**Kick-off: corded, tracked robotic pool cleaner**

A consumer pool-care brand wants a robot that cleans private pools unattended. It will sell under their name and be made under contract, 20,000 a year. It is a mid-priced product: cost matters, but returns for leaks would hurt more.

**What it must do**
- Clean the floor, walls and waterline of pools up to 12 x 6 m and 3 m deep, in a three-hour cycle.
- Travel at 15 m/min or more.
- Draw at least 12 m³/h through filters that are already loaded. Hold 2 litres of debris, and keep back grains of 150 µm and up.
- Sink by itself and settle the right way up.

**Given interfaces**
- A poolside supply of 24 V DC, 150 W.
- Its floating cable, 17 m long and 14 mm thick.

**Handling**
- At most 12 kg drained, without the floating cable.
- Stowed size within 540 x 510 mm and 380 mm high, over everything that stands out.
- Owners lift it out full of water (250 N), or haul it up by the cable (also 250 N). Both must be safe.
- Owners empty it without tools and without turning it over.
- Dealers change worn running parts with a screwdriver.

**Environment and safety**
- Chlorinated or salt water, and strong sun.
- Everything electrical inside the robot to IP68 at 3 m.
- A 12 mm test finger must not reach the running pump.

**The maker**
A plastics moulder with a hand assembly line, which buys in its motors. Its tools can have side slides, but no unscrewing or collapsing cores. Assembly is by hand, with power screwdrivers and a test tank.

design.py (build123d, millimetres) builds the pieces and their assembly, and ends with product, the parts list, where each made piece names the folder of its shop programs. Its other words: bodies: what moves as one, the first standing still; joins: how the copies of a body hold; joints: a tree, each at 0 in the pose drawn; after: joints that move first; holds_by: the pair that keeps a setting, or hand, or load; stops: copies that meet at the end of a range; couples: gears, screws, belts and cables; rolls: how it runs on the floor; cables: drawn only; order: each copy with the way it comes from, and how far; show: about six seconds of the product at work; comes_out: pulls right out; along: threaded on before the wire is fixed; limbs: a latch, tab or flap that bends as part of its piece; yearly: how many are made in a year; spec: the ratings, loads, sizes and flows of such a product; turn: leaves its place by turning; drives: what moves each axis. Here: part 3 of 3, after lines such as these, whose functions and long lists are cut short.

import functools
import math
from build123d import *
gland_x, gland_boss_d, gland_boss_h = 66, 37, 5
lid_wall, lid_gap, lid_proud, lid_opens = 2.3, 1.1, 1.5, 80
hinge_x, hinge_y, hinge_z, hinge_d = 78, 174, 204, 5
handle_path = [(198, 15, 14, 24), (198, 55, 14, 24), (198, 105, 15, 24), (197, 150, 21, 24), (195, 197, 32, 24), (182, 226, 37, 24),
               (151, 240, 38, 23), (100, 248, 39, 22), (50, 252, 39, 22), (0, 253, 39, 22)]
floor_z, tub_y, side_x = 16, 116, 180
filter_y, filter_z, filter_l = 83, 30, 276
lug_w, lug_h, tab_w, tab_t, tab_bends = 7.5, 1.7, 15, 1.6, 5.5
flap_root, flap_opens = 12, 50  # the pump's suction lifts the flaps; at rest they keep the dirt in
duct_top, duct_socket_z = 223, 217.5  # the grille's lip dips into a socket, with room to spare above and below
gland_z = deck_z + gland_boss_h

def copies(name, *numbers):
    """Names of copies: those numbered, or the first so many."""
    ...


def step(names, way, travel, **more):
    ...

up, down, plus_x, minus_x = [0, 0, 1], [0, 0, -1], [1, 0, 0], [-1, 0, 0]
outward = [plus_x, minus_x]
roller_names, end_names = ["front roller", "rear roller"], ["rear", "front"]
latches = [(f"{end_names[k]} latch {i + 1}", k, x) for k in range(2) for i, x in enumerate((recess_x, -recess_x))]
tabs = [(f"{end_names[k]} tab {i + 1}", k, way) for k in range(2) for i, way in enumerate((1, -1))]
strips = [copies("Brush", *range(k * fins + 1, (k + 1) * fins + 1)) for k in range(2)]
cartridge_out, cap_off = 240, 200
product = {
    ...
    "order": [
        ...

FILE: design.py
        *(item for k, way in ((1, 1), (2, -1)) for item in (
            {"group": f"cartridge {k}", "steps": [
                {"put": [f"Cartridge-{k}"]},
                step(f"Inlet flap-{k}", up, 190),
                *(item for n, side in ((2 * k - 1, -way), (2 * k, way)) for item in (
                    # The mesh is laid in the mould, and the panel moulded onto it
                    {"group": f"panel {n}", "steps": [{"put": [f"Filter mesh-{n}"]}, step(f"Filter panel-{n}", [0, side, 0], 10)]},
                    step(f"@panel {n}", up, 180))),
                step(f"Cartridge cap-{k}", up, 30)]},
            step(f"@cartridge {k}", up, 230))),
        step("Float-1", up, 115),
        step("Plug-1", up, 70),
        {"group": "top", "steps": [
            {"put": ["Top frame-1"]},
            *({"put": [f"Lid-{k}"], "turn": {"at": [0, way * hinge_y, hinge_z], "axis": [-way, 0, 0], "angle": 45},
               "path": [[0, 0, -2.5], [0, -2 * way, -1.8], [0, -26 * way, 0.5], [0, -20 * way, 60]]} for k, way in ((1, 1), (2, -1)))]},
        step("@top", up, 100),
        step(copies("Frame screw", 8), down, 180),
        step("Cable stop-1", up, 40),
        step("Spiral gland-1", up, 25),
        step("Grille-1", up, 20),
        *(item for k, way in ((1, -1), (2, 1)) for item in (
            {"group": f"roller {k}", "steps": [
                {"put": [f"Roller tube-{k}"]},
                step(strips[k - 1], plus_x, 310),
                *(step(f"{piece}-{2 * k - 1 + i}", side, travel) for i, side in enumerate(outward)
                  for piece, travel in (("Climbing ring", 55), ("Track wheel", 30)))]},
            step(f"@roller {k}", [0, way, 0], 150))),
        step("Drive pin-1", minus_x, 60),
        *(item for k, way in zip((1, 2), outward) for item in (
            step([f"Pulley-{k}", *copies("Guide roller", 2 * k - 1, 2 * k)], way, 40),
            step(f"Track-{k}", way, 40),  # stretched over its wheels
            step(copies("Wheel bearing", k, k + 2), way, 20),
            {"group": f"side {k}", "steps": [
                {"put": [f"Side cover-{k}"]},
                step([f"Upper insert-{k}", f"Lower insert-{k}", *copies("Bumper", 2 * k - 1, 2 * k)], way, 25)]},
            step(f"@side {k}", way, 50),
            step(copies("Cover screw", *range(4 * k - 3, 4 * k + 1)), way, 45))),
    ],
    "show": [
        {"move": {"traction": 360, "pump": 2160, "rear flap": flap_opens, "front flap": flap_opens}, "seconds": 1.5, "steady": True},
        {"move": {"traction": 0, "pump": 4320}, "seconds": 1.5, "steady": True},
        {"move": {"rear flap": 0, "front flap": 0, "rear lid": lid_opens, "front lid": lid_opens, **{name: 5 for name, _, _ in latches}},
         "seconds": 0.8},
        {"move": {"rear cartridge": cartridge_out, "front cartridge": 150, **{name: tab_bends for name, k, _ in tabs if k == 0}}, "seconds": 0.7},
        {"move": {"rear cap": 60}, "seconds": 0.4},
        {"move": {"rear cap": 0}, "seconds": 0.3},
        {"move": {"rear cartridge": 0, "front cartridge": 0, **{name: 0 for name, k, _ in tabs if k == 0}}, "seconds": 0.6},
        {"move": {"rear lid": 0, "front lid": 0}, "seconds": 0.6},
        {"move": {"handle": 105, **{name: 0 for name, _, _ in latches}}, "seconds": 0.8},
    ],
    # The handle's load acts along its arms; lifted by it, the robot hangs level under the hubs, and no water stands on the lids.
    # IP68 is the motor unit's rating; the body round it floods
    "spec": {"grams": 10000, "volts": 24, "watts": 150, "ip": 68,
             "loads": [{"on": "Handle-1", "newtons": 250, "way": [0, 1, 0], "at": [0, handle_path[-1][1], 150]},  # lifted out, full of water
                       {"on": "Spiral gland-1", "newtons": 250, "way": up, "at": [gland_x, 0, gland_z]}],  # or hauled up by the cable
             "flows": [{"of": "water", "bar": 0.1, "in": [0, way * filter_y, floor_z], "out": [0, 0, duct_top],
                        "open": {f"{end} flap": flap_opens}} for end, way in zip(end_names, (1, -1))]},
}
